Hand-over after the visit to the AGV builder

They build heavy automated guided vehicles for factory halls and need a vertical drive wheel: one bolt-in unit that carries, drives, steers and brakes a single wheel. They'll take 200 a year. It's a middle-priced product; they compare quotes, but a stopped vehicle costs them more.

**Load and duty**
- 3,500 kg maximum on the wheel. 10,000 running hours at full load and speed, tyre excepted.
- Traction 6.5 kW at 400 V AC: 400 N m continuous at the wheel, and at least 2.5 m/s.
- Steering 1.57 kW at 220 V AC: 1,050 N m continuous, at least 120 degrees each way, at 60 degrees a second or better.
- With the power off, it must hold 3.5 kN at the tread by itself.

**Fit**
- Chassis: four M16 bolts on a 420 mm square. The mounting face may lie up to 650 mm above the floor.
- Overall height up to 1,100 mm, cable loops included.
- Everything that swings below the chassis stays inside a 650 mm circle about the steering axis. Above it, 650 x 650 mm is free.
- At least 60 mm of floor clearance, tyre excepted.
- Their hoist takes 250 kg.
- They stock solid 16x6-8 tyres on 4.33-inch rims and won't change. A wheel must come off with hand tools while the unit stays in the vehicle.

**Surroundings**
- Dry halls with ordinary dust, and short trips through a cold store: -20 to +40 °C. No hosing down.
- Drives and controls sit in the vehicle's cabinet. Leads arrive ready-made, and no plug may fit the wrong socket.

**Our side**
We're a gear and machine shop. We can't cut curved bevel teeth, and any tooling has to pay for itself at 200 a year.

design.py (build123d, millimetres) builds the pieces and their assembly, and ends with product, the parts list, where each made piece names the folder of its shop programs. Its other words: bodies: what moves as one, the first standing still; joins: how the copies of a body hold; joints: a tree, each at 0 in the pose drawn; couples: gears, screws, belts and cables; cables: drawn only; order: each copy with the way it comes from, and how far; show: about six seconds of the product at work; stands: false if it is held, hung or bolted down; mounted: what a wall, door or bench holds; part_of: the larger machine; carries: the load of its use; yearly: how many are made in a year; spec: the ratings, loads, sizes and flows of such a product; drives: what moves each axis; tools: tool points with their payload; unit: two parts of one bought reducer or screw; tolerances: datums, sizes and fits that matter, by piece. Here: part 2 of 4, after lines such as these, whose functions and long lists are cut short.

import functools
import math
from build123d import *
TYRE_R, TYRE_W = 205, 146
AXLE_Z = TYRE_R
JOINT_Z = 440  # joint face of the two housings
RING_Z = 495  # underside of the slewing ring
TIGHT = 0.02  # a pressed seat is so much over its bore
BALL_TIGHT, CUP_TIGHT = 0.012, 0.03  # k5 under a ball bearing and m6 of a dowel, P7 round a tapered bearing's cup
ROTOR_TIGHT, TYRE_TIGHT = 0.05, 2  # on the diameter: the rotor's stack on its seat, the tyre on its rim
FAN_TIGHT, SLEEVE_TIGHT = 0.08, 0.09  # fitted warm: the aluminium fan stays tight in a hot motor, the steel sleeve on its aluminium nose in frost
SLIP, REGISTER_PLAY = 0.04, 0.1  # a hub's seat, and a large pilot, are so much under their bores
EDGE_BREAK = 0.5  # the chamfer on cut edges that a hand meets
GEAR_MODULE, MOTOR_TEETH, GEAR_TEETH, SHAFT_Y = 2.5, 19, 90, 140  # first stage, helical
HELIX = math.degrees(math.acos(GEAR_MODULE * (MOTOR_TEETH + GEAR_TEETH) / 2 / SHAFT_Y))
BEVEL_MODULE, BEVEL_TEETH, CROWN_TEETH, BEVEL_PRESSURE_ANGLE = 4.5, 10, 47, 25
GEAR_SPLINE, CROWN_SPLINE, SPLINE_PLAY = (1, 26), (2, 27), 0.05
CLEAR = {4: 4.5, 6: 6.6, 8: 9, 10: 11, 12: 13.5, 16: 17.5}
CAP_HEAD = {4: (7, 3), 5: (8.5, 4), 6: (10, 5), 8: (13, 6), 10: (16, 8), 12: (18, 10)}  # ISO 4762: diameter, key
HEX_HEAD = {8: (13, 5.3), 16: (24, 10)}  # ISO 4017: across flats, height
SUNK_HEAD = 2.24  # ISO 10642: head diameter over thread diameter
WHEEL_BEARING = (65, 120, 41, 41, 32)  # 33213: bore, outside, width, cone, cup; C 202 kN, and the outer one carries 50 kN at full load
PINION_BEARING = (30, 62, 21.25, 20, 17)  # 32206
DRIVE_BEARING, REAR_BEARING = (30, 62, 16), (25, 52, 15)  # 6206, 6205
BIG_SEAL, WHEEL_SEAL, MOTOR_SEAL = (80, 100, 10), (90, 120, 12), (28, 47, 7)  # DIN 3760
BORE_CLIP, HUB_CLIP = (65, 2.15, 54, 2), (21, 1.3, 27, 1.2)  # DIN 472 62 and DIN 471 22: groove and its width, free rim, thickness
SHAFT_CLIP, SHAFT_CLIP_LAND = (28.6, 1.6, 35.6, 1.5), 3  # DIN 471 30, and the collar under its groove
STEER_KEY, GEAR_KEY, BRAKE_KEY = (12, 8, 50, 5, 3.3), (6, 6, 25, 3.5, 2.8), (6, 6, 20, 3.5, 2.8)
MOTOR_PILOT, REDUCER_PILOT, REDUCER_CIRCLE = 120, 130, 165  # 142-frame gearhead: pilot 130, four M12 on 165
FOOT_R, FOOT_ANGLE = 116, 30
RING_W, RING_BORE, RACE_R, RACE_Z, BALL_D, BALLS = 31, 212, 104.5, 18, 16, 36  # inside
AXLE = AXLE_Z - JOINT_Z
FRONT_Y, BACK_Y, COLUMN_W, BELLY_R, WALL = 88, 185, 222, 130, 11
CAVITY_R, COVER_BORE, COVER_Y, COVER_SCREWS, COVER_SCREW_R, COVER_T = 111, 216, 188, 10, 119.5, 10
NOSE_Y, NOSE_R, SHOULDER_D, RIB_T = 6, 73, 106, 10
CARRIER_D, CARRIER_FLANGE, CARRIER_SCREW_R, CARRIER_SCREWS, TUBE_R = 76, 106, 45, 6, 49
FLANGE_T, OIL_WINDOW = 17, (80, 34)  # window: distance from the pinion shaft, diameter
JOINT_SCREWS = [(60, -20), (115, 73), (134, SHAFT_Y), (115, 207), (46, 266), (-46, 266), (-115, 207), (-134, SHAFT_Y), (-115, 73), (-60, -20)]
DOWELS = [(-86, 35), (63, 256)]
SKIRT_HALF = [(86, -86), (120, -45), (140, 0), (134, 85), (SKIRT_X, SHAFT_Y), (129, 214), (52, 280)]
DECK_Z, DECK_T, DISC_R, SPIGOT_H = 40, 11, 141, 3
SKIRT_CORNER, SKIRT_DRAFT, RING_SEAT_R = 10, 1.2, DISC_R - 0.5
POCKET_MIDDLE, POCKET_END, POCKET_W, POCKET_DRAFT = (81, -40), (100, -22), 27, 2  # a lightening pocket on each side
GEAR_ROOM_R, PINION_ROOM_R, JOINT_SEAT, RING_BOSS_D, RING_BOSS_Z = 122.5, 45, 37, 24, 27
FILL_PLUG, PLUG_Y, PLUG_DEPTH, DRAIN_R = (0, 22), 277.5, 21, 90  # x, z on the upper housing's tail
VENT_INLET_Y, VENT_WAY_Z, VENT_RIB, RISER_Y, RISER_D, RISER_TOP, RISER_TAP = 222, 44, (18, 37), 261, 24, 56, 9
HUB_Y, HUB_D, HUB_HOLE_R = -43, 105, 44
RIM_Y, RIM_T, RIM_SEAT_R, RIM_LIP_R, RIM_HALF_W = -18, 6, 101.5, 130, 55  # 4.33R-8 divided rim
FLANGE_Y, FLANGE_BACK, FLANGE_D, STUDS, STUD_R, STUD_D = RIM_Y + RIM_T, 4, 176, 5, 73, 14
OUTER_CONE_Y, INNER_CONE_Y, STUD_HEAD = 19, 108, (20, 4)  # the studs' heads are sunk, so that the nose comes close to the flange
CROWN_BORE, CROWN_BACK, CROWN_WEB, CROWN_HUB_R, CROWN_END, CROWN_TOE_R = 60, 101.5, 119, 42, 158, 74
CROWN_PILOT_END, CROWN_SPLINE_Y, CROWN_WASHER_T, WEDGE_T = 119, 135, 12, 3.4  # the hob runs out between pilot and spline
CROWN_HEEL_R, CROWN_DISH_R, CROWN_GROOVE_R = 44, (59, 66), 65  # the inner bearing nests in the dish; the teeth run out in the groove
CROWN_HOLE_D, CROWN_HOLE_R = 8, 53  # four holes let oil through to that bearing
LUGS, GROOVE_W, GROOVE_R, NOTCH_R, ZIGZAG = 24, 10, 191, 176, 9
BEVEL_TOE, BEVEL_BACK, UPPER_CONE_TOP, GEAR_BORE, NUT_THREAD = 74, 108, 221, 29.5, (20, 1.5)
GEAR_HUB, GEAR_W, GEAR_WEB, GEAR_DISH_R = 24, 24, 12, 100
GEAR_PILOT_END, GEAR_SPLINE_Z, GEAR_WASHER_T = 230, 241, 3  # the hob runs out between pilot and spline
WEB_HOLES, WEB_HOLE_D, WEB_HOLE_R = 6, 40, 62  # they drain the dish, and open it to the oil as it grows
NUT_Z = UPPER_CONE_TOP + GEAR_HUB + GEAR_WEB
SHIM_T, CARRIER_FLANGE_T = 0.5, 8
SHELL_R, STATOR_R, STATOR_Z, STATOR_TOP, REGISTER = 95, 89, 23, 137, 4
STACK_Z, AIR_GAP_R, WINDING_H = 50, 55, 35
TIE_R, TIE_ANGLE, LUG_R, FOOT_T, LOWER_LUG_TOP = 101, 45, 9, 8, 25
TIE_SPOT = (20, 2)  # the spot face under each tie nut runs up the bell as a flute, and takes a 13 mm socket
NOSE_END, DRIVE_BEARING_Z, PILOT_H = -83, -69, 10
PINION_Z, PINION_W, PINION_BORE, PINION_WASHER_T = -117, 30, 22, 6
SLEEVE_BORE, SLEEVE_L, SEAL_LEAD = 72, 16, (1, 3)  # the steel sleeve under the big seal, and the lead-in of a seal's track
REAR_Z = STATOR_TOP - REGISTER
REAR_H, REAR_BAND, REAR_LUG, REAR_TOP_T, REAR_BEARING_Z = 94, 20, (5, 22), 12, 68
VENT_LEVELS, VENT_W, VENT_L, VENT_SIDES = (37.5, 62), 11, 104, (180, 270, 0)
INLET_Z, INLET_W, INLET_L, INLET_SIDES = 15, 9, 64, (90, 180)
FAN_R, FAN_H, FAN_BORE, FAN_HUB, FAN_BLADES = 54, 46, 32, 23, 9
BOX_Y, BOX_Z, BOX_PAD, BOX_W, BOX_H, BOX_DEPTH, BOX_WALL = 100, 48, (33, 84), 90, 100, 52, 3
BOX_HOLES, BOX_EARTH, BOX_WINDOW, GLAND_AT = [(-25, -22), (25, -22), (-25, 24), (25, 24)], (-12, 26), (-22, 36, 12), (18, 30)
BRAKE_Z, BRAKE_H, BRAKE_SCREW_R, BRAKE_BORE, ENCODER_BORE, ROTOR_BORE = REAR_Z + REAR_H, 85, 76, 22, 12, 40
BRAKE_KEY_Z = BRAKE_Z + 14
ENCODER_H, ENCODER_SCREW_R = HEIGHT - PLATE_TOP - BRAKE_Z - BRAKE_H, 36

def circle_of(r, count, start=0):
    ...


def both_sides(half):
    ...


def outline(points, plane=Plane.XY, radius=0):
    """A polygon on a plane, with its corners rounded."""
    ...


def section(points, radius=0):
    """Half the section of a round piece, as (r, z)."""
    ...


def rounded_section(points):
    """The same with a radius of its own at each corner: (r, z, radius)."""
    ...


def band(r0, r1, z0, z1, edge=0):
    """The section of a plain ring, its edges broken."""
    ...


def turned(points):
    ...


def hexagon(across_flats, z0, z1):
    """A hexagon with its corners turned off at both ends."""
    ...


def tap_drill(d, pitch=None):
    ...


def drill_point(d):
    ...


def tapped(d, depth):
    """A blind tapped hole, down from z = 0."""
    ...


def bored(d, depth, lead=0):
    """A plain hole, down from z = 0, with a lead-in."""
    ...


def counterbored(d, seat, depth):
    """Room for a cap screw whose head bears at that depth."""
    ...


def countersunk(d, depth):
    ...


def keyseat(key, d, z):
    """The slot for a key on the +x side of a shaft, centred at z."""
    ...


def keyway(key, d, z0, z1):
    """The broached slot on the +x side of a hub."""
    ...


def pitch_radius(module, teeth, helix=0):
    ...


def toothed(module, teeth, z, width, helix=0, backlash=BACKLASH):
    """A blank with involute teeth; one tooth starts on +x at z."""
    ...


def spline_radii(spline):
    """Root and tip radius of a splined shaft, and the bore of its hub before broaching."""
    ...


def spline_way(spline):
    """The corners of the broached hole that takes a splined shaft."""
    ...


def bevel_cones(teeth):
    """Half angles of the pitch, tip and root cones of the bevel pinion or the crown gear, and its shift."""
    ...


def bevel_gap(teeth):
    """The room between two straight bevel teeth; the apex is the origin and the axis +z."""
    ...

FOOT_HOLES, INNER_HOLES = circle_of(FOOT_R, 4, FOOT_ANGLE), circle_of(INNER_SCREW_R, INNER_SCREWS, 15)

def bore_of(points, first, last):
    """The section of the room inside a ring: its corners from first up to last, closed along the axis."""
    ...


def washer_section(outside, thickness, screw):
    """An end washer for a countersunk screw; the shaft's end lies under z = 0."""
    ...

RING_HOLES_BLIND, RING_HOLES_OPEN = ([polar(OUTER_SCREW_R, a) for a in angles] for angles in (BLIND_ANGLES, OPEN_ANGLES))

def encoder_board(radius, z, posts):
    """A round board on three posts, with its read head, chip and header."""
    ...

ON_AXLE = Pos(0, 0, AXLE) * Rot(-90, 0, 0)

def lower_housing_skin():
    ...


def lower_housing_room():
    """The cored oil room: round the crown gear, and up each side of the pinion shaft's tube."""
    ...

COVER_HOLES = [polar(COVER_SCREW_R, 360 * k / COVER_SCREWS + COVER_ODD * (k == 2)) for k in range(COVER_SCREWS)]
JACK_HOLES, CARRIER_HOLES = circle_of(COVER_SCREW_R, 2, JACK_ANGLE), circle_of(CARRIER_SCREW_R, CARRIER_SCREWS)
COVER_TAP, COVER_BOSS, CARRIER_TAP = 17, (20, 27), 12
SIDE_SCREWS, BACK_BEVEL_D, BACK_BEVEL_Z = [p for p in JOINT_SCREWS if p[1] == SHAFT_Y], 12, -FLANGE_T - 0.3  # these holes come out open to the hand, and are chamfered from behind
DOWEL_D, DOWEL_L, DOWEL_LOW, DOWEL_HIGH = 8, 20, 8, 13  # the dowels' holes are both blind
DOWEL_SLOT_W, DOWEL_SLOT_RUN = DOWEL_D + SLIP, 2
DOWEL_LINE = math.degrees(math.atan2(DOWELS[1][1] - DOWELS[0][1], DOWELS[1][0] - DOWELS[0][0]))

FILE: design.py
CUP_SEATS = (OUTER_CONE_Y + WHEEL_BEARING[2], INNER_CONE_Y - WHEEL_BEARING[2])
WHEEL_CUP_R = (WHEEL_BEARING[1] - CUP_TIGHT) / 2
TUBE_END = AXLE + CAVITY_R + 3
CARRIER_LANDS = (0, -45), (TUBE_END + 21, TUBE_END + 2)  # the bore fits the carrier round each bearing; elsewhere the tube is cored wider


def make_lower_housing():
    r, inside = WHEEL_CUP_R, FRONT_Y + WALL
    with BuildPart() as part:
        add(lower_housing_skin())
        chamfer(part.faces().sort_by(Axis.Z)[-1].outer_wire().edges(), EDGE_BREAK)
        add(lower_housing_room(), mode=Mode.SUBTRACT)
        with Locations(ON_AXLE):
            add(turned([(0, NOSE_Y), (r + 1, NOSE_Y), (r, NOSE_Y + 1), (r, CUP_SEATS[0]), (SHOULDER_D / 2, CUP_SEATS[0]), (SHOULDER_D / 2, CUP_SEATS[1]), (r, CUP_SEATS[1]),
                        (r, inside - 1), (r + 2, inside + 1), (0, inside + 1)]), mode=Mode.SUBTRACT)
            with Locations((0, 0, COVER_Y)):
                add(bored(COVER_BORE, COVER_Y - BACK_Y + WALL + 1, 1), mode=Mode.SUBTRACT)
                with Locations(*COVER_HOLES):
                    add(tapped(8, COVER_TAP), mode=Mode.SUBTRACT)
        with Locations((0, SHAFT_Y, 0)):
            add(carrier_way(CARRIER_D, 1), mode=Mode.SUBTRACT)
            with Locations(*CARRIER_HOLES):
                add(tapped(6, CARRIER_TAP), mode=Mode.SUBTRACT)
        with Locations(*JOINT_SCREWS):
            add(bored(10, FLANGE_T + 1), mode=Mode.SUBTRACT)
        with Locations(*[(x, y, BACK_BEVEL_Z) for x, y in SIDE_SCREWS]):
            Cone(BACK_BEVEL_D / 2, 0, BACK_BEVEL_D / 2, align=(Align.CENTER, Align.CENTER, Align.MIN), mode=Mode.SUBTRACT)
        with Locations(*DOWELS):
            add(dowel_hole(DOWEL_LOW), mode=Mode.SUBTRACT)
    return part.part


def carrier_way(d, lead=0):
    """The inside of the tube, with lands of that diameter; a slope leads the carrier into the lower one."""
    (top, upper), (lower, end), wide = *CARRIER_LANDS, CARRIER_D / 2 + 1.5
    slope, mouth = 2 * (wide - d / 2), [(d / 2 + lead, top), (d / 2, top - lead)] if lead else [(d / 2, top)]
    return turned([(0, top), *mouth, (d / 2, upper), (wide, upper), (wide, lower + 3), (d / 2, lower + 3 - slope), (d / 2, end), (wide, end), (wide, end - 15), (0, end - 15)])


def dowel_hole(depth):
    """Reamed so deep, and drilled a little further."""
    r, core = DOWEL_D / 2, DOWEL_D / 2 - 0.1
    return turned([(0, 0), (r + 0.3, 0), (r, -0.3), (r, -depth), (core, -depth), (core, -depth - 1), (0, -depth - 1 - drill_point(2 * core))])


def dowel_slot(depth):
    """Along x and up from z = 0, with a lead-in."""
    with BuildPart() as part:
        with BuildSketch():
            SlotCenterToCenter(DOWEL_SLOT_RUN, DOWEL_SLOT_W + 2 * EDGE_BREAK)
        extrude(amount=EDGE_BREAK, taper=45)
        with BuildSketch():
            SlotCenterToCenter(DOWEL_SLOT_RUN, DOWEL_SLOT_W)
        extrude(amount=depth)
    return part.part


UNDER_JOINT = Plane.XY.offset(-4)  # the rooms' draft starts under the machining stock


@functools.cache
def upper_housing_casting(stock=0):
    """Stock lies on the joint face and on the riser."""
    deck, top = Plane.XY.offset(DECK_Z), RING_Z - JOINT_Z
    with BuildPart() as part:
        extrude(outline(both_sides(SKIRT_HALF), deck, SKIRT_CORNER), DECK_Z + stock, dir=(0, 0, -1), taper=SKIRT_DRAFT)
        extrude(outline(both_sides(SKIRT_HALF), deck, SKIRT_CORNER), DECK_T, taper=2)
        fillet(part.faces().sort_by(Axis.Z)[-1].edges(), 3)
        revolve(section([(0, DECK_Z), (DISC_R, DECK_Z), (RING_SEAT_R, top), (0, top)]), Axis.Z)
        add(gear_room(), mode=Mode.SUBTRACT)
        with BuildSketch(deck):  # the vent's rib and riser
            SlotCenterPoint((0, (VENT_INLET_Y + RISER_Y) / 2), (0, RISER_Y), VENT_RIB[0])
        extrude(amount=DECK_Z - VENT_RIB[1], dir=(0, 0, -1), taper=10)
        with Locations((0, RISER_Y)):
            add(turned([(0, DECK_Z + DECK_T), (RISER_D / 2 + 0.3, DECK_Z + DECK_T), (RISER_D / 2, RISER_TOP + stock), (0, RISER_TOP + stock)]))
        with BuildPart() as bosses:  # they keep two of the ring's holes out of the oil, and hang in the gear's dish
            with BuildSketch(deck):
                with Locations(*RING_HOLES_BLIND[1:3]):
                    Circle(RING_BOSS_D / 2)
            extrude(amount=DECK_Z - RING_BOSS_Z, dir=(0, 0, -1), taper=2)
            fillet(bosses.edges().group_by(Axis.Z)[0], 2)
        with BuildPart(mode=Mode.SUBTRACT) as pockets:  # lightening pockets
            with BuildSketch(UNDER_JOINT):
                for side in (-1, 1):
                    SlotCenterPoint(*[(side * x, y) for x, y in (POCKET_MIDDLE, POCKET_END)], POCKET_W)
            extrude(amount=DECK_Z - UNDER_JOINT.origin.Z, taper=POCKET_DRAFT)
            fillet(pockets.edges().group_by(Axis.Z)[-1], 4)
    return part.part


def gear_room():
    with BuildPart() as part:
        with BuildSketch(UNDER_JOINT) as plan:
            Circle(PINION_ROOM_R)
            with Locations((0, SHAFT_Y)):
                Circle(GEAR_ROOM_R)
            fillet([v for v in plan.vertices() if 10 < v.Y < 60], 15)
        extrude(amount=DECK_Z - UNDER_JOINT.origin.Z, taper=1.5)
        fillet(part.edges().group_by(Axis.Z)[-1], 3)
    return part.part


SPIGOT_TOP, NOSE_WAY, RING_TAP = RING_Z - JOINT_Z + SPIGOT_H, BIG_SEAL[0] + 2, 17
VENT_D, VENT_TAP, VENT_PLUG, VENT_WAY_L = tap_drill(8), 10, (0, VENT_WAY_Z), PLUG_Y - VENT_INLET_Y + 4
FILL_SPOT, VENT_SPOT = 24, 10
TAIL_SCREWS = [p for p in JOINT_SCREWS if p[1] >= SHAFT_Y]


def make_upper_housing():
    top = RING_Z - JOINT_Z
    with BuildPart() as part:
        add(upper_housing_casting())
        joint, seat = (part.faces().filter_by(Plane.XY).filter_by_position(Axis.Z, z - 0.1, z + 0.1)[0] for z in (0, top))
        rims = [joint.outer_wire(), *joint.inner_wires().sort_by(SortBy.LENGTH)[:2], seat.outer_wire()]  # skirt, both pockets, ring seat
        chamfer([e for rim in rims for e in rim.edges()], EDGE_BREAK)
        revolve(section([(0, top), (RING_BORE / 2 - REGISTER_PLAY / 2, top), (RING_BORE / 2 - REGISTER_PLAY / 2, SPIGOT_TOP, 0.5), (0, SPIGOT_TOP)]), Axis.Z)
        with Locations((0, 0, SPIGOT_TOP)):
            add(bored(BIG_SEAL[1], BIG_SEAL[2] + 1, 1), mode=Mode.SUBTRACT)
            add(bored(NOSE_WAY, SPIGOT_TOP - DECK_Z + 3), mode=Mode.SUBTRACT)
            with Locations(*JOINT_SCREWS):
                add(counterbored(10, SPIGOT_TOP - JOINT_SEAT, SPIGOT_TOP), mode=Mode.SUBTRACT)
        with Locations(*[(x, y, DECK_Z + DECK_T) for x, y in TAIL_SCREWS]):  # these counterbores lie open
            add(bored(CAP_HEAD[10][0] + 2, 1, EDGE_BREAK), mode=Mode.SUBTRACT)
        with Locations(*[Pos(x, y, DECK_Z) * Rot(180, 0, 0) for x, y in RING_HOLES_OPEN]):
            add(bored(12, top - DECK_Z, EDGE_BREAK), mode=Mode.SUBTRACT)
        with Locations(*[(x, y, top) for x, y in RING_HOLES_BLIND]):
            add(tapped(12, RING_TAP), mode=Mode.SUBTRACT)
        with Locations(Pos(*DOWELS[0]) * Rot(180, 0, 0)):
            add(dowel_hole(DOWEL_HIGH), mode=Mode.SUBTRACT)
        with Locations(Pos(*DOWELS[1]) * Rot(0, 0, DOWEL_LINE)):
            add(dowel_slot(DOWEL_HIGH), mode=Mode.SUBTRACT)
        for place, d, depth, spot_face in ((FILL_PLUG, 16, PLUG_DEPTH, FILL_SPOT), (VENT_PLUG, 8, VENT_TAP, VENT_SPOT)):
            with Locations(on_tail(place)):
                Cylinder(spot_face / 2, 5, align=(Align.CENTER, Align.CENTER, Align.MIN), mode=Mode.SUBTRACT)
                add(bored(d, depth), mode=Mode.SUBTRACT)
        with Locations(on_tail(VENT_PLUG)):
            add(bored(VENT_D, VENT_WAY_L), mode=Mode.SUBTRACT)
        with Locations((0, VENT_INLET_Y, VENT_WAY_Z)):
            add(bored(VENT_D - 1, VENT_WAY_Z - VENT_RIB[1]), mode=Mode.SUBTRACT)
        with Locations((0, RISER_Y, RISER_TOP)):
            add(bored(10, RISER_TAP), mode=Mode.SUBTRACT)
            add(bored(tap_drill(10, 1), RISER_TOP - VENT_WAY_Z), mode=Mode.SUBTRACT)
    return part.part


def on_tail(place):
    return Pos(place[0], PLUG_Y, place[1]) * Rot(-90, 0, 0)


# Origin: the face that bears on the housing; the spigot carries an O-ring 210 x 3
COVER_R, SPIGOT_R, COVER_DISH = BELLY_R - 2, COVER_BORE / 2 - REGISTER_PLAY / 2, 104
SIDE_COVER = [(0, 0), (COVER_DISH - 4, 0), (COVER_DISH - 4, -9, 1), (SPIGOT_R, -9, 1), (SPIGOT_R, -6.5), (SPIGOT_R - 2.3, -6.5), (SPIGOT_R - 2.3, -2.5), (SPIGOT_R, -2.5),
              (SPIGOT_R, 0), (COVER_R, 0, 0.5), (COVER_R, COVER_T, 1.5), (0, COVER_T)]
DRAIN_XY = (0, DRAIN_R)


def make_side_cover():
    with BuildPart() as part:
        revolve(section(SIDE_COVER), Axis.Z)
        with Locations(*COVER_HOLES):
            Hole(CLEAR[8] / 2)
        with Locations(*JACK_HOLES):
            Hole(8 / 2)
        with Locations(DRAIN_XY):
            Hole(16 / 2)
    return part.part


# ================================================================ pinion shaft, in a carrier that is set from above
CUP_BACKS = (BEVEL_BACK + PINION_BEARING[2], UPPER_CONE_TOP - PINION_BEARING[2])
CARRIER_SEAT = JOINT_Z - AXLE_Z + SHIM_T
CARRIER_TOP, CARRIER_END = CARRIER_SEAT + CARRIER_FLANGE_T, CUP_BACKS[0] - PINION_BEARING[4]
CUP_R, CARRIER_R = (PINION_BEARING[1] - CUP_TIGHT) / 2, CARRIER_D / 2 - SLIP / 2
BEARING_CARRIER = [(CUP_R, CARRIER_END, 0.5), (CARRIER_R, CARRIER_END, 1), (CARRIER_R, CARRIER_SEAT), (CARRIER_FLANGE / 2, CARRIER_SEAT, 0.5), (CARRIER_FLANGE / 2, CARRIER_TOP, 0.5),
                   (CUP_R + 0.5, CARRIER_TOP, 0.5), (CUP_R + 0.5, UPPER_CONE_TOP), (CUP_R, UPPER_CONE_TOP - 2), (CUP_R, CUP_BACKS[1]), (CUP_R - 4, CUP_BACKS[1]), (CUP_R - 4, CUP_BACKS[0]), (CUP_R, CUP_BACKS[0])]


def make_bearing_carrier():
    with BuildPart() as part:
        revolve(section(BEARING_CARRIER), Axis.Z)
        with Locations(*[(x, y, CARRIER_TOP) for x, y in CARRIER_HOLES]):
            add(countersunk(6, CARRIER_FLANGE_T), mode=Mode.SUBTRACT)
    return part.part


def make_carrier_shim():
    """Picked to suit the pinion's mounting distance."""
    with BuildPart() as part:
        with BuildSketch():
            Circle(CARRIER_FLANGE / 2)
            Circle(CARRIER_D / 2 + 0.5, mode=Mode.SUBTRACT)
            with Locations(*CARRIER_HOLES):
                Circle(CLEAR[6] / 2, mode=Mode.SUBTRACT)
        extrude(amount=SHIM_T)
    return part.part


BEVEL_HEEL = BEVEL_BACK - 3
BEVEL_SLOPE, JOURNAL_R = math.tan(bevel_cones(BEVEL_TEETH)[1]), PINION_BEARING[0] / 2 + TIGHT / 2
SHAFT_END, (GEAR_NECK, GEAR_SPLINE_TIP, GEAR_HUB_BORE) = NUT_Z + 15, spline_radii(GEAR_SPLINE)
GEAR_SEAT_R, GEAR_SPLINE_TOP, NUT_RELIEF = GEAR_BORE / 2 - SLIP / 4, NUT_Z - 1, 8.8
BEVEL_SHAFT = [(0, BEVEL_TOE), (BEVEL_TOE * BEVEL_SLOPE, BEVEL_TOE), (BEVEL_HEEL * BEVEL_SLOPE, BEVEL_HEEL), (BEVEL_HEEL * BEVEL_SLOPE, BEVEL_BACK, 1), (14.5, BEVEL_BACK),
               (14.5, BEVEL_BACK + 3), (JOURNAL_R, BEVEL_BACK + 3), (JOURNAL_R, UPPER_CONE_TOP - 2), (GEAR_SEAT_R, UPPER_CONE_TOP - 1), (GEAR_SEAT_R, GEAR_PILOT_END, 0.5),
               (GEAR_NECK - 0.1, GEAR_PILOT_END), (GEAR_NECK - 0.1, GEAR_SPLINE_Z), (GEAR_SPLINE_TIP, GEAR_SPLINE_Z), (GEAR_SPLINE_TIP, GEAR_SPLINE_TOP, 0.5),
               (NUT_RELIEF, GEAR_SPLINE_TOP), (NUT_RELIEF, NUT_Z + 2), (NUT_THREAD[0] / 2, NUT_Z + 2), (NUT_THREAD[0] / 2, SHAFT_END, 1), (0, SHAFT_END)]


def spline_gaps(spline, z0, z1):
    """What the hob takes out of a shaft."""
    with BuildPart() as part:
        revolve(section(band(0, spline_radii(spline)[1] + 0.1, z0, z1)), Axis.Z)
        add(toothed(*spline, z0, z1 - z0, backlash=SPLINE_PLAY), mode=Mode.SUBTRACT)
    return part.part


def make_bevel_pinion_shaft():
    with BuildPart() as part:
        revolve(section(BEVEL_SHAFT), Axis.Z)
        with BuildPart(mode=Mode.SUBTRACT):
            with PolarLocations(0, BEVEL_TEETH):
                add(bevel_gap(BEVEL_TEETH))
            revolve(section(band(0, 40, BEVEL_TOE - 1, BEVEL_BACK + 1)), Axis.Z, mode=Mode.INTERSECT)
        add(spline_gaps(GEAR_SPLINE, GEAR_SPLINE_Z, GEAR_SPLINE_TOP), mode=Mode.SUBTRACT)
    return part.part


# The two spacers are faced to suit: they set the bearings' preload
PINION_SPACER = band(PINION_BEARING[0] / 2 + 0.1, 19, 0, UPPER_CONE_TOP - BEVEL_BACK - 2 * PINION_BEARING[3], 0.5)
WHEEL_SPACER = band(WHEEL_BEARING[0] / 2 + 0.1, 38.5, 0, INNER_CONE_Y - OUTER_CONE_Y - 2 * WHEEL_BEARING[3], 0.5)


def make_pinion_spacer():
    return turned(PINION_SPACER)


def make_wheel_spacer():
    return turned(WHEEL_SPACER)


GEAR_TIP = pitch_radius(GEAR_MODULE, GEAR_TEETH, HELIX) + GEAR_MODULE
GEAR_STEP = GEAR_SPLINE_Z - 1 - UPPER_CONE_TOP - GEAR_HUB  # the hub's bore is plain below it, and splined above
HELICAL_GEAR = [(GEAR_DISH_R, GEAR_W, 1), (GEAR_DISH_R, GEAR_WEB), (GEAR_HUB_BORE, GEAR_WEB), (GEAR_HUB_BORE, GEAR_STEP, 0.5), (GEAR_BORE / 2, GEAR_STEP), (GEAR_BORE / 2, -GEAR_HUB, 0.5),
                (22, -GEAR_HUB, 1), (22, 0), (GEAR_TIP, 0), (GEAR_TIP, GEAR_W)]
GEAR_HOLES = circle_of(WEB_HOLE_R, WEB_HOLES)


def make_helical_gear():
    """Left-handed; origin on the underside of its rim."""
    with BuildPart() as part:
        add(toothed(GEAR_MODULE, GEAR_TEETH, 0, GEAR_W, -HELIX))
        revolve(section([(0, -GEAR_HUB), *HELICAL_GEAR[6:8], (0, 0)]), Axis.Z)
        revolve(section(bore_of(HELICAL_GEAR, 0, 6)), Axis.Z, mode=Mode.SUBTRACT)
        extrude(outline(spline_way(GEAR_SPLINE), Plane.XY.offset(GEAR_STEP)), GEAR_WEB - GEAR_STEP, mode=Mode.SUBTRACT)
        with Locations(*GEAR_HOLES):
            Hole(WEB_HOLE_D / 2)
    return part.part


# ================================================================ rolling link
SEAT_R, SHAFT_TIP, HUB_R = WHEEL_BEARING[0] / 2 + TIGHT / 2, CROWN_END - 1, HUB_D / 2 - 0.05
CROWN_SEAT_R, (CROWN_NECK, CROWN_SPLINE_TIP, CROWN_HUB_BORE) = CROWN_BORE / 2 - SLIP / 4, spline_radii(CROWN_SPLINE)
WHEEL_SHAFT = [(0, HUB_Y), (HUB_R, HUB_Y, 1.5), (HUB_R, FLANGE_Y), (FLANGE_D / 2, FLANGE_Y, 1), (FLANGE_D / 2, FLANGE_BACK, 1), (WHEEL_SEAL[0] / 2, FLANGE_BACK),
               (WHEEL_SEAL[0] / 2, OUTER_CONE_Y - 2), (WHEEL_SEAL[0] / 2 - SEAL_LEAD[0], OUTER_CONE_Y), (SEAT_R, OUTER_CONE_Y), (SEAT_R, INNER_CONE_Y - 1, 1), (CROWN_SEAT_R, INNER_CONE_Y - 1),
               (CROWN_SEAT_R, CROWN_PILOT_END, 0.5), (CROWN_NECK - 0.1, CROWN_PILOT_END), (CROWN_NECK - 0.1, CROWN_SPLINE_Y), (CROWN_SPLINE_TIP, CROWN_SPLINE_Y),
               (CROWN_SPLINE_TIP, SHAFT_TIP, 1), (0, SHAFT_TIP)]
STUD_HOLES, HUB_HOLES, HUB_TAP, END_TAP = circle_of(STUD_R, STUDS), circle_of(HUB_HOLE_R, 4), 14, 32
RIM_SCREW_HOLES, RIM_COLLAR, RIM_SCREW_ROOM = circle_of(STUD_R + 5, STUDS, 36), 4, 13  # the flange clears the collars of the rim's screws
HUB_CENTRE = (10, 5, 12)  # the centre hole: mouth, diameter, depth


def make_wheel_shaft():
    mouth, d, depth = HUB_CENTRE
    with BuildPart() as part:
        revolve(section(WHEEL_SHAFT), Axis.Z)
        with Locations(*[(x, y, FLANGE_BACK) for x, y in STUD_HOLES]):
            CounterBoreHole(STUD_D / 2, STUD_HEAD[0] / 2 + 0.5, STUD_HEAD[1])
        with Locations(*RIM_SCREW_HOLES):
            Hole(RIM_SCREW_ROOM / 2)
        with Locations(Pos(0, 0, HUB_Y) * Rot(180, 0, 0)):
            add(turned([(0, 0), (mouth / 2, 0), (d / 2, (d - mouth) / 2), (d / 2, -depth), (0, -depth - drill_point(d))]), mode=Mode.SUBTRACT)
            with Locations(*HUB_HOLES):
                add(tapped(8, HUB_TAP), mode=Mode.SUBTRACT)
        with Locations((0, 0, SHAFT_TIP)):
            add(tapped(16, END_TAP), mode=Mode.SUBTRACT)
        add(spline_gaps(CROWN_SPLINE, CROWN_SPLINE_Y, SHAFT_TIP), mode=Mode.SUBTRACT)
    return part.part


CROWN_R, CROWN_SEAT, CROWN_SLOPE = 106, INNER_CONE_Y + SHIM_T, 1 / math.tan(bevel_cones(CROWN_TEETH)[1])
CROWN_TOE_Y, CROWN_STEP, CROWN_HOLES = SHAFT_Y - CROWN_TOE_R * CROWN_SLOPE, CROWN_SPLINE_Y - 1, circle_of(CROWN_HOLE_R, 4)
CROWN_GEAR = [(CROWN_BORE / 2, CROWN_SEAT, 1), (CROWN_DISH_R[0], CROWN_SEAT), (CROWN_DISH_R[1], CROWN_BACK),
              (CROWN_R, CROWN_BACK, 1), (CROWN_R, SHAFT_Y - CROWN_R * CROWN_SLOPE), (CROWN_TOE_R, CROWN_TOE_Y), (CROWN_HUB_R, CROWN_TOE_Y), (CROWN_HUB_R, CROWN_END, 1),
              (CROWN_HUB_BORE, CROWN_END), (CROWN_HUB_BORE, CROWN_STEP, 1), (CROWN_BORE / 2, CROWN_STEP)]


def make_crown_gear():
    with BuildPart() as part:
        revolve(section(CROWN_GEAR), Axis.Z)
        revolve(section(band(CROWN_GROOVE_R, CROWN_TOE_R, CROWN_WEB, CROWN_END)), Axis.Z, mode=Mode.SUBTRACT)
        with Locations(Pos(0, 0, SHAFT_Y) * Rot(180, 0, 0)), PolarLocations(0, CROWN_TEETH):
            add(bevel_gap(CROWN_TEETH), mode=Mode.SUBTRACT)
        extrude(outline(spline_way(CROWN_SPLINE), Plane.XY.offset(CROWN_STEP)), CROWN_END - CROWN_STEP, mode=Mode.SUBTRACT)
        with Locations(*CROWN_HOLES):
            Hole(CROWN_HOLE_D / 2)
    return part.part


CROWN_SHIM_BORE = CROWN_BORE + 0.6


def make_crown_shim():
    """Picked to set the bevel pair's backlash."""
    with BuildPart() as part:
        with BuildSketch():
            Circle(CROWN_HEEL_R)
            Circle(CROWN_SHIM_BORE / 2, mode=Mode.SUBTRACT)
        extrude(amount=SHIM_T)
    return part.part


CROWN_WASHER = band(CLEAR[16] / 2, 37, 0, CROWN_WASHER_T, 0.5)


def make_crown_washer():
    return turned(CROWN_WASHER)


def make_tyre():
    """Solid 16x6-8 tyre: two staggered rows of lugs and a zigzag groove between them."""
    w, bead, step = TYRE_W / 2, RIM_HALF_W, TYRE_R * math.pi / LUGS
    side = [(RIM_SEAT_R - TYRE_TIGHT / 2, bead - 9), (RIM_SEAT_R + 3, bead - 3), (RIM_SEAT_R + 9, bead), (RIM_LIP_R - 8, bead), (RIM_LIP_R + 1, bead + 5), (RIM_LIP_R + 2, w - 6), (RIM_LIP_R + 8, w - 2),
            (150, w), (169, w - 1), (170, w), (172, w), (173, w - 2), (195, w - 11)]
    with BuildPart() as part:
        with BuildSketch(Plane.XZ):
            with BuildLine():
                Polyline(*[(r, -z) for r, z in reversed(side)], *side)
                ThreePointArc(side[-1], (TYRE_R, 0), (side[-1][0], -side[-1][1]))
            make_face()
        revolve(axis=Axis.Z)
        with BuildPart(mode=Mode.PRIVATE) as groove:
            with BuildSketch(Plane.YZ.offset(GROOVE_R - 1)):
                for a, b, width in (((0, -w - 5), (0, -38), GROOVE_W + 1), ((0, -38), (3, -ZIGZAG), GROOVE_W - 1), ((3, -ZIGZAG), (3 + step, ZIGZAG), GROOVE_W - 3)):
                    SlotCenterPoint(((a[0] + b[0]) / 2, (a[1] + b[1]) / 2), b, width)
            extrude(amount=TYRE_R - GROOVE_R + 3)
            extrude(outline([(NOTCH_R, -w - 5), (NOTCH_R, -w + 12), (GROOVE_R, -42), (GROOVE_R, -w - 5)], Plane.XZ), GROOVE_W / 2, both=True)
        for row in (groove.part, Rot(0, 0, 180 / LUGS) * mirror(groove.part, Plane.XY, mode=Mode.PRIVATE)):
            with PolarLocations(0, LUGS):
                add(row, mode=Mode.SUBTRACT)
    return part.part


def rim_half(way, screw_d):
    """One pressed half of the divided rim; way is -1 for the outer."""
    t, r, w, disc = RIM_T, RIM_SEAT_R, RIM_HALF_W, way * RIM_Y
    corners = [(HUB_D / 2, disc), (r, disc, 12), (r, w, 6), (RIM_LIP_R - 7, w, 12), (RIM_LIP_R, w + 7, 1.5), (RIM_LIP_R - 3, w + 12, 2), (RIM_LIP_R - 8, w + 10, 2), (RIM_LIP_R - 9, w + t),
               (r + 10, w + t), (r + 9, w + t - 2.5), (r, w + t - 2.5, 3), (r - t + 1.5, w - 3), (r - t + 1.5, w - 14), (r - t, w - 15.5), (r - t, disc + t, 6), (HUB_D / 2, disc + t)]
    with BuildPart() as part:
        revolve(rounded_section([(p[0], way * p[1], *p[2:]) for p in corners]), Axis.Z)
        if way > 0:  # collars lengthen the threads
            with Locations(*[(x, y, FLANGE_Y) for x, y in RIM_SCREW_HOLES]):
                Cylinder(RIM_SCREW_ROOM / 2 - 0.5, RIM_COLLAR, align=(Align.CENTER, Align.CENTER, Align.MIN))
        for d, holes in ((STUD_D + 1, STUD_HOLES), (screw_d, RIM_SCREW_HOLES)):
            with Locations(*holes):
                Hole(d / 2)
    return part.part


def make_outer_rim():
    return rim_half(-1, CLEAR[8])


def make_inner_rim():
    return rim_half(1, 8)


STUD_L, STUD_GRIP = 48, FLANGE_BACK - STUD_HEAD[1] - FLANGE_Y


def make_wheel_stud():
    """Origin under its head; the knurl in the flange is drawn as a plain tight seat"""
    r, (head, height) = STUD_D / 2, STUD_HEAD
    return turned([(0, height), (head / 2, height, 1), (head / 2, 0), (r + 0.04, 0), (r + 0.04, 1 - STUD_GRIP), (r, -STUD_GRIP), (r, -STUD_L, 1), (0, -STUD_L)])


# ================================================================ traction motor
TIE_HOLES, BRAKE_HOLES = circle_of(TIE_R, 4, TIE_ANGLE), circle_of(BRAKE_SCREW_R, 4, 45)
SHIELD_TOP, SHIELD_FLOOR, SHIELD_ROOM_R, FOOT_SPOT = STATOR_Z + REGISTER, 10, 85, 2

NOSE_SHAFT_R, SLEEVE_SEAT_R, PILOT_R = BIG_SEAL[0] / 2, (SLEEVE_BORE + SLEEVE_TIGHT) / 2, MOTOR_PILOT / 2 - REGISTER_PLAY / 2
BORE_CLIP_Z = DRIVE_BEARING_Z + DRIVE_BEARING[2]
DRIVE_NOSE = [(0, NOSE_END), (SLEEVE_SEAT_R, NOSE_END, 1), (SLEEVE_SEAT_R, NOSE_END + SLEEVE_L), (NOSE_SHAFT_R, NOSE_END + SLEEVE_L), (NOSE_SHAFT_R, -PILOT_H),
              (PILOT_R, -PILOT_H, 1), (PILOT_R, 0), (0, 0)]
DRIVE_BORE = [(0, NOSE_END), (MOTOR_SEAL[1] / 2 + 0.5, NOSE_END), (MOTOR_SEAL[1] / 2, NOSE_END + 0.5), (MOTOR_SEAL[1] / 2, DRIVE_BEARING_Z), (DRIVE_BEARING[1] / 2, DRIVE_BEARING_Z),
              (DRIVE_BEARING[1] / 2, SHIELD_FLOOR - 3), (DRIVE_BEARING[1] / 2 + 3, SHIELD_FLOOR), (0, SHIELD_FLOOR)]


def ears(radius, count, start, ear_r, z0, z1):
    """Drafted lugs that stand out from a round shell."""
    with BuildPart() as part:
        with BuildSketch(Plane.XY.offset(z0)):
            with PolarLocations(radius - 8, count, start):
                SlotCenterToCenter(16, 2 * ear_r)
        extrude(amount=z1 - z0, taper=1.5)
    return part.part


def drive_shield_cup(top=SHIELD_TOP):
    """The cast cup with its tie lugs and feet."""
    with BuildPart() as part:
        revolve(section([(0, 0), (SHELL_R + 0.3, 0), (SHELL_R - 0.3, top), (0, top)]), Axis.Z)
        add(ears(TIE_R, 4, TIE_ANGLE, LUG_R, 0, LOWER_LUG_TOP))
        add(ears(FOOT_R, 4, FOOT_ANGLE, 12, 0, FOOT_T + FOOT_SPOT))
        revolve(rounded_section([(0, SHIELD_FLOOR), (SHIELD_ROOM_R - 0.6, SHIELD_FLOOR, 3), (SHIELD_ROOM_R, top), (0, top)]), Axis.Z, mode=Mode.SUBTRACT)
    return part.part


def make_drive_shield():
    with BuildPart() as part:
        add(drive_shield_cup())
        revolve(section(DRIVE_NOSE), Axis.Z)  # reaches down into the upper housing's seal
        revolve(section(DRIVE_BORE), Axis.Z, mode=Mode.SUBTRACT)
        revolve(section(band(0, BORE_CLIP[0] / 2, BORE_CLIP_Z, BORE_CLIP_Z + BORE_CLIP[1])), Axis.Z, mode=Mode.SUBTRACT)
        with Locations((0, 0, SHIELD_TOP)):
            add(bored(2 * STATOR_R, REGISTER, 0.5), mode=Mode.SUBTRACT)
        with Locations(*[(x, y, FOOT_T + FOOT_SPOT) for x, y in FOOT_HOLES]):
            add(counterbored(10, FOOT_SPOT, FOOT_T + FOOT_SPOT), mode=Mode.SUBTRACT)
        with Locations(*[(x, y, LOWER_LUG_TOP) for x, y in TIE_HOLES]):
            add(bored(8, LOWER_LUG_TOP), mode=Mode.SUBTRACT)
        for side in INLET_SIDES:
            with BuildSketch(Plane.YZ.rotated((0, 0, side)).offset(70)):
                with Locations((0, INLET_Z)):
                    SlotOverall(INLET_L, INLET_W)
            extrude(amount=30, mode=Mode.SUBTRACT)
    return part.part


SEAL_SLEEVE = [(SLEEVE_BORE / 2, 0, 0.5), (BIG_SEAL[0] / 2 - SEAL_LEAD[0], 0), (BIG_SEAL[0] / 2, SEAL_LEAD[1]), (BIG_SEAL[0] / 2, SLEEVE_L, 0.5), (SLEEVE_BORE / 2, SLEEVE_L, 1)]


def make_seal_sleeve():
    """The big seal's track on the aluminium nose: hardened and plunge-ground as DIN 3760 asks"""
    return turned(SEAL_SLEEVE)


REAR_CEILING, REAR_BOSS_Z, REAR_SEAT = REAR_H - REAR_TOP_T, REAR_BEARING_Z - 2, REAR_BEARING_Z + REAR_BEARING[2] + 1
REAR_BORE = [(0, REAR_BOSS_Z), (REAR_BEARING[1] / 2 + 0.5, REAR_BOSS_Z), (REAR_BEARING[1] / 2, REAR_BOSS_Z + 0.5), (REAR_BEARING[1] / 2, REAR_SEAT), (21, REAR_SEAT), (21, REAR_H), (0, REAR_H)]


def rear_shield_bell(stock=0):
    """The cast bell, with its band, lugs, terminal pad and bearing boss; stock lies on the faces that are machined."""
    low, top = REAR_LUG[0], REAR_H + stock
    with BuildPart() as part:
        revolve(section([(0, -stock), (SHELL_R, -stock), (SHELL_R + 0.2, low), (SHELL_R - 0.2, REAR_BAND), (SHELL_R - 1.6, REAR_BAND + 1), (SHELL_R - 3, top), (0, top)]), Axis.Z)
        add(ears(TIE_R, 4, TIE_ANGLE, LUG_R, low, REAR_LUG[1] + TIE_SPOT[1]))
        extrude(outline(both_sides([(BOX_PAD[0], 70), (BOX_PAD[0], BOX_Y + 4)]), Plane.XY.offset(low), 3), BOX_PAD[1] - low, taper=1)
        revolve(rounded_section([(0, -stock), (SHIELD_ROOM_R + 1, -stock), (SHIELD_ROOM_R - 1.5, REAR_CEILING, 4), (35, REAR_CEILING, 4), (34, REAR_BOSS_Z - stock), (0, REAR_BOSS_Z - stock)]),
                Axis.Z, mode=Mode.SUBTRACT)
    return part.part


ON_PAD = Pos(0, BOX_Y, BOX_Z) * Rot(-90, 0, 0)
PAD_T = BOX_Y - SHIELD_ROOM_R + 5


def make_rear_shield():
    with BuildPart() as part:
        add(rear_shield_bell())
        revolve(section(REAR_BORE), Axis.Z, mode=Mode.SUBTRACT)
        with Locations(Rot(180, 0, 0)):
            add(bored(2 * STATOR_R, REGISTER, 0.5), mode=Mode.SUBTRACT)
        for side in VENT_SIDES:
            with BuildSketch(Plane.YZ.rotated((0, 0, side)).offset(60)):
                with Locations(*[(0, z) for z in VENT_LEVELS]):
                    SlotOverall(VENT_L, VENT_W)
            extrude(amount=40, mode=Mode.SUBTRACT)
        with Locations(*[(x, y, REAR_LUG[1]) for x, y in TIE_HOLES]):
            add(bored(CLEAR[8], REAR_LUG[1] - REAR_LUG[0]), mode=Mode.SUBTRACT)
            Cylinder(TIE_SPOT[0] / 2, REAR_H, align=(Align.CENTER, Align.CENTER, Align.MIN), mode=Mode.SUBTRACT)
        with Locations(*[(x, y, REAR_H) for x, y in BRAKE_HOLES]):
            add(bored(8, REAR_TOP_T + 1), mode=Mode.SUBTRACT)
        with Locations(ON_PAD):  # the terminal box's seat, its threads and the earth screw's, and the window for the winding's leads
            Box(BOX_W, BOX_H, 5, align=(Align.CENTER, Align.CENTER, Align.MIN), mode=Mode.SUBTRACT)
            with Locations(*BOX_HOLES, BOX_EARTH):
                add(bored(6, PAD_T), mode=Mode.SUBTRACT)
            add(box_window(-PAD_T), mode=Mode.SUBTRACT)
    return part.part


def box_window(depth):
    with BuildPart() as part:
        with BuildSketch():
            with Locations((0, BOX_WINDOW[0])):
                SlotOverall(*BOX_WINDOW[1:])
        extrude(amount=depth)
    return part.part


# ---------------------------------------------------------------- terminal box, bought (origin: the middle of its seat; +y is down)
LID_HOLES, LID_T, GLAND_WALL = [(x * (BOX_W / 2 - 6), y * (BOX_H / 2 - 6)) for x in (-1, 1) for y in (-1, 1)], 3, 8
IN_BOX_WALL = Pos(GLAND_AT[0], BOX_H / 2, GLAND_AT[1]) * Rot(-90, 0, 0)
TERMINALS, TERMINAL_Y, TERMINAL_L, TERMINAL_H = [(-14, 8), (-6, 8), (2, 8), (9, 6), (15, 6)], -2, 18, 22  # place and width: U, V, W and the thermistor's two


def make_terminal_box():
    with BuildPart() as part:
        with BuildSketch():
            RectangleRounded(BOX_W, BOX_H, 6)
        extrude(amount=BOX_DEPTH)
        with BuildSketch(Plane.XY.offset(BOX_WALL)):
            with Locations((0, (BOX_WALL - GLAND_WALL) / 2)):
                Rectangle(BOX_W - 2 * BOX_WALL, BOX_H - BOX_WALL - GLAND_WALL)
            with Locations(*LID_HOLES):
                Circle(5.5, mode=Mode.SUBTRACT)
        extrude(amount=BOX_DEPTH, mode=Mode.SUBTRACT)
        add(box_window(BOX_WALL), mode=Mode.SUBTRACT)
        with Locations(*BOX_HOLES, BOX_EARTH):
            Hole(CLEAR[6] / 2)
        with Locations(*[(x, y, BOX_DEPTH) for x, y in LID_HOLES]):
            add(tapped(4, 12), mode=Mode.SUBTRACT)
        with Locations(IN_BOX_WALL):
            add(bored(20, GLAND_WALL), mode=Mode.SUBTRACT)
    return part.part


def make_terminal_lid():
    """Its gasket isn't drawn"""
    with BuildPart() as part:
        with BuildSketch():
            RectangleRounded(BOX_W, BOX_H, 6)
        extrude(amount=LID_T)
        chamfer(part.faces().sort_by(Axis.Z)[-1].edges(), 1)
        with Locations(*LID_HOLES):
            Hole(CLEAR[4] / 2)
    return part.part


def make_terminal_block():
    """Each way takes a core from either side, under two screws."""
    with BuildPart() as part:
        with Locations((0, TERMINAL_Y, BOX_WALL)):
            Box(BOX_WINDOW[1] + 4, TERMINAL_L, TERMINAL_H, align=(Align.CENTER, Align.CENTER, Align.MIN))
        for x, width in TERMINALS:
            with Locations((x, TERMINAL_Y, BOX_WALL + TERMINAL_H / 2)):
                Cylinder(width / 4, TERMINAL_L, rotation=(90, 0, 0), mode=Mode.SUBTRACT)
            with Locations((x, TERMINAL_Y, BOX_WALL + TERMINAL_H)), GridLocations(0, TERMINAL_L / 2, 1, 2):
                add(bored(width / 2, 4), mode=Mode.SUBTRACT)
    return part.part


ENCODER_SEAT, ENCODER_TAP, BRAKE_HUB_TOP = 14, 10, 27
SHAFT_LOW, SHAFT_HIGH, HUB_CLIP_Z = PINION_Z + 1, BRAKE_Z + BRAKE_H + ENCODER_SEAT, BRAKE_Z + BRAKE_HUB_TOP
PINION_KEY_Z, PINION_TAP = PINION_Z + PINION_W / 2 + 0.5, 21
SHAFT_CLIP_Z = DRIVE_BEARING_Z - SHAFT_CLIP[1]  # a circlip under the drive bearing takes the helical pinion's upward thrust
# Diameter and upper end of each step
ROTOR_STEPS = [(PINION_BORE - SLIP / 2, PINION_Z + PINION_W), (MOTOR_SEAL[0], SHAFT_CLIP_Z - SHAFT_CLIP_LAND), (DRIVE_BEARING[0] + BALL_TIGHT, BORE_CLIP_Z), (36, STACK_Z - 20), (45, STACK_Z),
               (ROTOR_BORE + ROTOR_TIGHT, STATOR_TOP), (FAN_BORE + FAN_TIGHT, STATOR_TOP + FAN_HUB), (30, REAR_Z + REAR_BEARING_Z), (REAR_BEARING[0] + BALL_TIGHT, BRAKE_Z + 1),
               (BRAKE_BORE - SLIP, HUB_CLIP_Z + 4), (18, BRAKE_Z + BRAKE_H + 1), (ENCODER_BORE - SLIP, SHAFT_HIGH)]


def stepped(steps, start):
    """The section of a stepped shaft, with a chamfer on every outer corner."""
    points = [(0, start)]
    for k, (d, end) in enumerate(steps):
        before, after = (steps[k - 1][0] if k else 0), (steps[k + 1][0] if k + 1 < len(steps) else 0)
        points += [(d / 2, start, 0.5) if d > before else (d / 2, start), (d / 2, end, 0.5) if d > after else (d / 2, end)]
        start = end
    return points + [(0, start)]


ROTOR_SHAFT = stepped(ROTOR_STEPS, SHAFT_LOW)
# The seal's track is hardened and ground, lies under the bearing's bore, and begins with a lead-in
ROTOR_SHAFT[3:4] = [(MOTOR_SEAL[0] / 2 - SEAL_LEAD[0], PINION_Z + PINION_W), (MOTOR_SEAL[0] / 2, PINION_Z + PINION_W + SEAL_LEAD[1])]


def make_rotor_shaft():
    with BuildPart() as part:
        revolve(section(ROTOR_SHAFT), Axis.Z)
        add(keyseat(GEAR_KEY, PINION_BORE, PINION_KEY_Z), mode=Mode.SUBTRACT)
        add(keyseat(BRAKE_KEY, BRAKE_BORE, BRAKE_KEY_Z), mode=Mode.SUBTRACT)
        with Locations(Pos(0, 0, SHAFT_LOW) * Rot(180, 0, 0)):
            add(tapped(8, PINION_TAP), mode=Mode.SUBTRACT)
        with Locations((0, 0, SHAFT_HIGH)):
            add(tapped(4, ENCODER_TAP), mode=Mode.SUBTRACT)
        revolve(section(band(HUB_CLIP[0] / 2, BRAKE_BORE, HUB_CLIP_Z, HUB_CLIP_Z + HUB_CLIP[1])), Axis.Z, mode=Mode.SUBTRACT)
        revolve(section(band(SHAFT_CLIP[0] / 2, DRIVE_BEARING[0], SHAFT_CLIP_Z, DRIVE_BEARING_Z)), Axis.Z, mode=Mode.SUBTRACT)
    return part.part


PINION_TIP = pitch_radius(GEAR_MODULE, MOTOR_TEETH, HELIX) + GEAR_MODULE
MOTOR_PINION = [(PINION_BORE / 2, PINION_W, 0.5), (PINION_BORE / 2, 0, 0.5), (PINION_TIP, 0), (PINION_TIP, PINION_W)]
PINION_WASHER = washer_section(36, PINION_WASHER_T, 8)


def make_motor_pinion():
    """Right-handed."""
    with BuildPart() as part:
        add(toothed(GEAR_MODULE, MOTOR_TEETH, 0, PINION_W, HELIX))
        revolve(section(bore_of(MOTOR_PINION, 0, 2)), Axis.Z, mode=Mode.SUBTRACT)
        add(keyway(GEAR_KEY, PINION_BORE, 0, PINION_W), mode=Mode.SUBTRACT)
    return part.part


def make_pinion_washer():
    return turned(PINION_WASHER)


def make_traction_stator():
    r = STATOR_R - REGISTER_PLAY / 2
    with BuildPart() as part:
        revolve(section([(SHIELD_ROOM_R - 2, STATOR_Z), (r, STATOR_Z, 0.5), (r, STATOR_TOP, 0.5), (AIR_GAP_R, STATOR_TOP), (AIR_GAP_R, STACK_Z), (SHIELD_ROOM_R - 2, STACK_Z)]), Axis.Z)
        with Locations((0, 0, (STATOR_Z + STATOR_TOP) / 2)), PolarLocations(STATOR_R, 8), Locations((0, -2.5), (0, 2.5)):  # the cleats' seams
            Box(2, 1.2, STATOR_TOP - STATOR_Z, mode=Mode.SUBTRACT)
    return part.part


def make_winding_head():
    with BuildPart() as part:
        revolve(rounded_section([(59, 0), (80, 0), (81, WINDING_H, 8), (58, WINDING_H, 8)]), Axis.Z)
    return part.part


def make_traction_rotor():
    with BuildPart() as part:
        revolve(section(band(ROTOR_BORE / 2, AIR_GAP_R - 0.7, STACK_Z, STATOR_TOP, 0.5)), Axis.Z)
        with PolarLocations(35, 8):  # cooling ways
            Hole(5)
    return part.part


def make_motor_fan():
    """Radial blades, which blow either way round, under a back plate."""
    r = FAN_BORE / 2
    with BuildPart() as part:
        revolve(section([(r, 0, 0.5), (r + 5, 0), (r + 5, FAN_H - 3), (FAN_R, FAN_H - 3), (FAN_R, FAN_H), (r + 1, FAN_H), (r + 1, FAN_HUB), (r, FAN_HUB)]), Axis.Z)
        with BuildSketch(Plane.XY.offset(1)):
            with PolarLocations(r + 4, FAN_BLADES):
                Rectangle(FAN_R - r - 5, 2, align=(Align.MIN, Align.CENTER))
        extrude(amount=FAN_H - 4)
    return part.part


# ---------------------------------------------------------------- brake and encoder, bought (origin: their mounting faces)
DISC_Z, ARMATURE_Z, MAGNET_Z, MAGNET_TOP, BRAKE_SEAT, BRAKE_HEX = 3, 10, 17, 46, 18, 38  # inside
MAGNET_BORE_R, MAGNET_R, COIL_R, COIL_TOP, SPACER_R, BRAKE_LUG_R = 26, 73, (40, 56), 37, 7, 10
SPRING_D, SPRING_WIRE, SPRING_L, SPRING_HOLES = 12, 2.2, 20, circle_of((COIL_R[1] + MAGNET_R) / 2, 4)
HOOD_R, HOOD_BAND_R, HOOD_BAND_TOP, HOOD_WALL, HOOD_BORE_R, TETHER_TAP = 90, 93, 24, 2.5, 11, 10
BRAKE_LEAD, BRAKE_LEAD_ANGLE, BRAKE_LEAD_Z = 5, 60, 31
TETHER_HOLES = circle_of(ENCODER_SCREW_R, 2)


def brake_plan(z):
    """The outline of magnet and armature: a ring with a lug at each screw."""
    with BuildSketch(Plane.XY.offset(z)) as sketch:
        Circle(MAGNET_R)
        with Locations(*BRAKE_HOLES):
            Circle(BRAKE_LUG_R)
        Circle(MAGNET_BORE_R, mode=Mode.SUBTRACT)
    return sketch.sketch


def brake_lead_way():
    """From the coil out through the magnet and the hood, sealed with potting compound."""
    with BuildPart() as part:
        with BuildSketch(Plane.YZ.rotated((0, 0, BRAKE_LEAD_ANGLE)).offset(COIL_R[1] - 1)):
            with Locations((0, BRAKE_LEAD_Z)):
                Circle(BRAKE_LEAD / 2 + 0.25)
        extrude(amount=HOOD_BAND_R - COIL_R[1])
    return part.part


def make_brake_body():
    """Friction flange, four spacer sleeves and the magnet."""
    with BuildPart() as part:
        revolve(section(band(30, 88, 0, DISC_Z)), Axis.Z)
        with BuildSketch(Plane.XY.offset(DISC_Z)):
            with Locations(*BRAKE_HOLES):
                Circle(SPACER_R)
        extrude(amount=MAGNET_Z - DISC_Z)
        extrude(brake_plan(MAGNET_Z), MAGNET_TOP - MAGNET_Z)
        revolve(section(band(*COIL_R, MAGNET_Z, COIL_TOP)), Axis.Z, mode=Mode.SUBTRACT)
        with Locations(*[(x, y, MAGNET_Z + SPRING_L) for x, y in SPRING_HOLES]):
            add(bored(SPRING_D + 1, SPRING_L), mode=Mode.SUBTRACT)
        with Locations(*BRAKE_HOLES):
            Hole(CLEAR[8] / 2)
        add(brake_lead_way(), mode=Mode.SUBTRACT)
    return part.part


def make_brake_hood():
    """A thin aluminium drum that holds the encoder's tether; its four posts stand on the magnet's lugs, under the brake's screws."""
    room, ceiling = HOOD_R - HOOD_WALL, BRAKE_H - HOOD_WALL
    with BuildPart() as part:
        revolve(rounded_section([(HOOD_BORE_R, BRAKE_H), (HOOD_R, BRAKE_H, 3), (HOOD_R, HOOD_BAND_TOP), (HOOD_BAND_R, HOOD_BAND_TOP, 0.5), (HOOD_BAND_R, ARMATURE_Z, 0.5),
                                 (room, ARMATURE_Z), (room, ceiling, 1), (HOOD_BORE_R, ceiling)]), Axis.Z)
        with BuildSketch(Plane.XY.offset(MAGNET_TOP)):
            with Locations(*BRAKE_HOLES):
                Circle(BRAKE_LUG_R)
        extrude(amount=ceiling - MAGNET_TOP)
        with Locations(*[(x, y, ceiling) for x, y in TETHER_HOLES]):
            add(bored(10, TETHER_TAP + 3))
        with Locations((0, 0, BRAKE_H)):
            with Locations(*BRAKE_HOLES):
                add(counterbored(8, BRAKE_SEAT, BRAKE_H - MAGNET_TOP), mode=Mode.SUBTRACT)
            with Locations(*TETHER_HOLES):
                add(tapped(4, TETHER_TAP), mode=Mode.SUBTRACT)
        add(brake_lead_way(), mode=Mode.SUBTRACT)
    return part.part


def make_brake_coil():
    return turned(band(*COIL_R, MAGNET_Z + 2, COIL_TOP))


def make_brake_armature():
    with BuildPart() as part:
        extrude(brake_plan(ARMATURE_Z), MAGNET_Z - ARMATURE_Z)
        with Locations(*BRAKE_HOLES):
            Hole(SPACER_R)
    return part.part


def make_brake_spring():
    """Fitted length; 27 free, 340 N each: 40 N m from two linings at a mean radius of 50, with a friction of 0.3."""
    return turned(band(SPRING_D / 2 - SPRING_WIRE, SPRING_D / 2, 0, SPRING_L))


def make_brake_hub():
    with BuildPart() as part:
        add(hexagon(BRAKE_HEX, 1, BRAKE_HUB_TOP))
        with Locations(Pos(0, 0, 1) * Rot(180, 0, 0)):
            add(bored(BRAKE_BORE, BRAKE_HUB_TOP, 0.5), mode=Mode.SUBTRACT)
        add(keyway(BRAKE_KEY, BRAKE_BORE, 1, BRAKE_HUB_TOP), mode=Mode.SUBTRACT)
    return part.part


def make_brake_disc():
    """It floats on the hub's hexagon; drawn with the brake released."""
    with BuildPart() as part:
        revolve(section([(0, DISC_Z + 0.15), (67, DISC_Z + 0.15), (67, ARMATURE_Z - 0.15), (25, ARMATURE_Z - 0.15), (25, 20), (0, 20)]), Axis.Z)
        with BuildSketch():
            RegularPolygon((BRAKE_HEX + SLIP) / 2, 6, major_radius=False)
        extrude(amount=BRAKE_HUB_TOP, mode=Mode.SUBTRACT)
    return part.part


ENCODER_PORT, ENCODER_HUB_TOP = 14, ENCODER_SEAT + 4
ENCODER_LIFT, TETHER_R, TETHER_W, TETHER_T = 4, 24, 8, 0.3


def make_encoder_case():
    """It rides on the shaft, clear of the hood; the spring tether only keeps it from turning."""
    with BuildPart() as part:
        with BuildSketch(Plane.XY.offset(ENCODER_LIFT / 2)):  # spring tether
            Circle(TETHER_R + TETHER_W / 2)
            Rectangle(2 * ENCODER_SCREW_R, TETHER_W)
            Circle(TETHER_R - TETHER_W / 2, mode=Mode.SUBTRACT)
        extrude(amount=-TETHER_T)
        with Locations(*TETHER_HOLES):  # its feet on the hood
            Cylinder(5, ENCODER_LIFT, align=(Align.CENTER, Align.CENTER, Align.MIN))
        with Locations((0, 0, ENCODER_LIFT)), PolarLocations(TETHER_R, 2, 90):  # its pads on the case
            Cylinder(3, ENCODER_LIFT / 2, align=(Align.CENTER, Align.CENTER, Align.MAX))
        revolve(section([(0, ENCODER_LIFT), (29, ENCODER_LIFT), (29, ENCODER_H, 1.5), (0, ENCODER_H)]), Axis.Z)
        revolve(section([(0, 0), (10.05, 0), (10.05, 8), (27, 8), (27, ENCODER_H - 2), (0, ENCODER_H - 2)]), Axis.Z, mode=Mode.SUBTRACT)
        Hole(ENCODER_PORT / 2)
        with PolarLocations(ENCODER_SCREW_R, 2):
            Hole(CLEAR[4] / 2)
    return part.part


def make_encoder_cap():
    """It shuts the way to the hub's screw."""
    return turned(band(0, ENCODER_PORT / 2, ENCODER_H - 2, ENCODER_H))


def make_encoder_hub():
    return turned([(ENCODER_BORE / 2, 2), (10, 2), (10, 12), (19, 12), (19, 13), (7.5, 13), (7.5, ENCODER_HUB_TOP), (CLEAR[4] / 2, ENCODER_HUB_TOP),
                   (CLEAR[4] / 2, ENCODER_SEAT), (ENCODER_BORE / 2, ENCODER_SEAT)])


def make_encoder_board():
    return encoder_board(26, 15, 7)


# ================================================================ standard parts
def shank(d, length):
    return [(0, -length), (d / 2, -length, min(0.6, 0.12 * d)), (d / 2, 0)]


def with_socket(points, key, top, depth):
    with BuildPart() as part:
        revolve(section(points), Axis.Z)
        with BuildSketch(Plane.XY.offset(top)):
            RegularPolygon(key / 2, 6, major_radius=False)
        extrude(amount=-depth, mode=Mode.SUBTRACT)
    return part.part


def cap_screw(d, length):
    head, key = CAP_HEAD[d]
    return with_socket([*shank(d, length), (head / 2, 0), (head / 2, d, 0.09 * d), (0, d)], key, d, 0.55 * d)


def sunk_screw(d, length):
    r = SUNK_HEAD * d / 2
    return with_socket([*shank(d, length)[:2], (d / 2, d / 2 - r), (r, 0), (0, 0)], CAP_HEAD[d - 2][1] + (d == 6), 0, 0.44 * d)


def hex_screw(d, length):
    with BuildPart() as part:
        revolve(section([*shank(d, length), (0, 0)]), Axis.Z)
        add(hexagon(HEX_HEAD[d][0], 0, HEX_HEAD[d][1]))
    return part.part


def nut(d, across_flats, height):
    with BuildPart() as part:
        add(hexagon(across_flats, 0, height))
        Hole(d / 2)
    return part.part


def key_of(key):
    """Lies on the +x side of a shaft, its underside at x = 0."""
    with BuildPart() as part:
        with BuildSketch(Plane.YZ):
            SlotOverall(key[2], key[0], rotation=90)
        extrude(amount=key[1])
    return part.part


def cup_race(size):
    """Radius of a tapered bearing's outer raceway at the cup's front and back."""
    bore, outside, width, cone, cup = size
    front = outside / 2 - 0.08 * (outside - bore)
    return front, front - cup * math.tan(math.radians(11))


def bearing_cup(size):
    """Origin: the back of the cone."""
    bore, outside, width, cone, cup = size
    front, back = cup_race(size)
    return turned([(front, width - cup), (outside / 2, width - cup, 0.3), (outside / 2, width, 1), (back, width)])
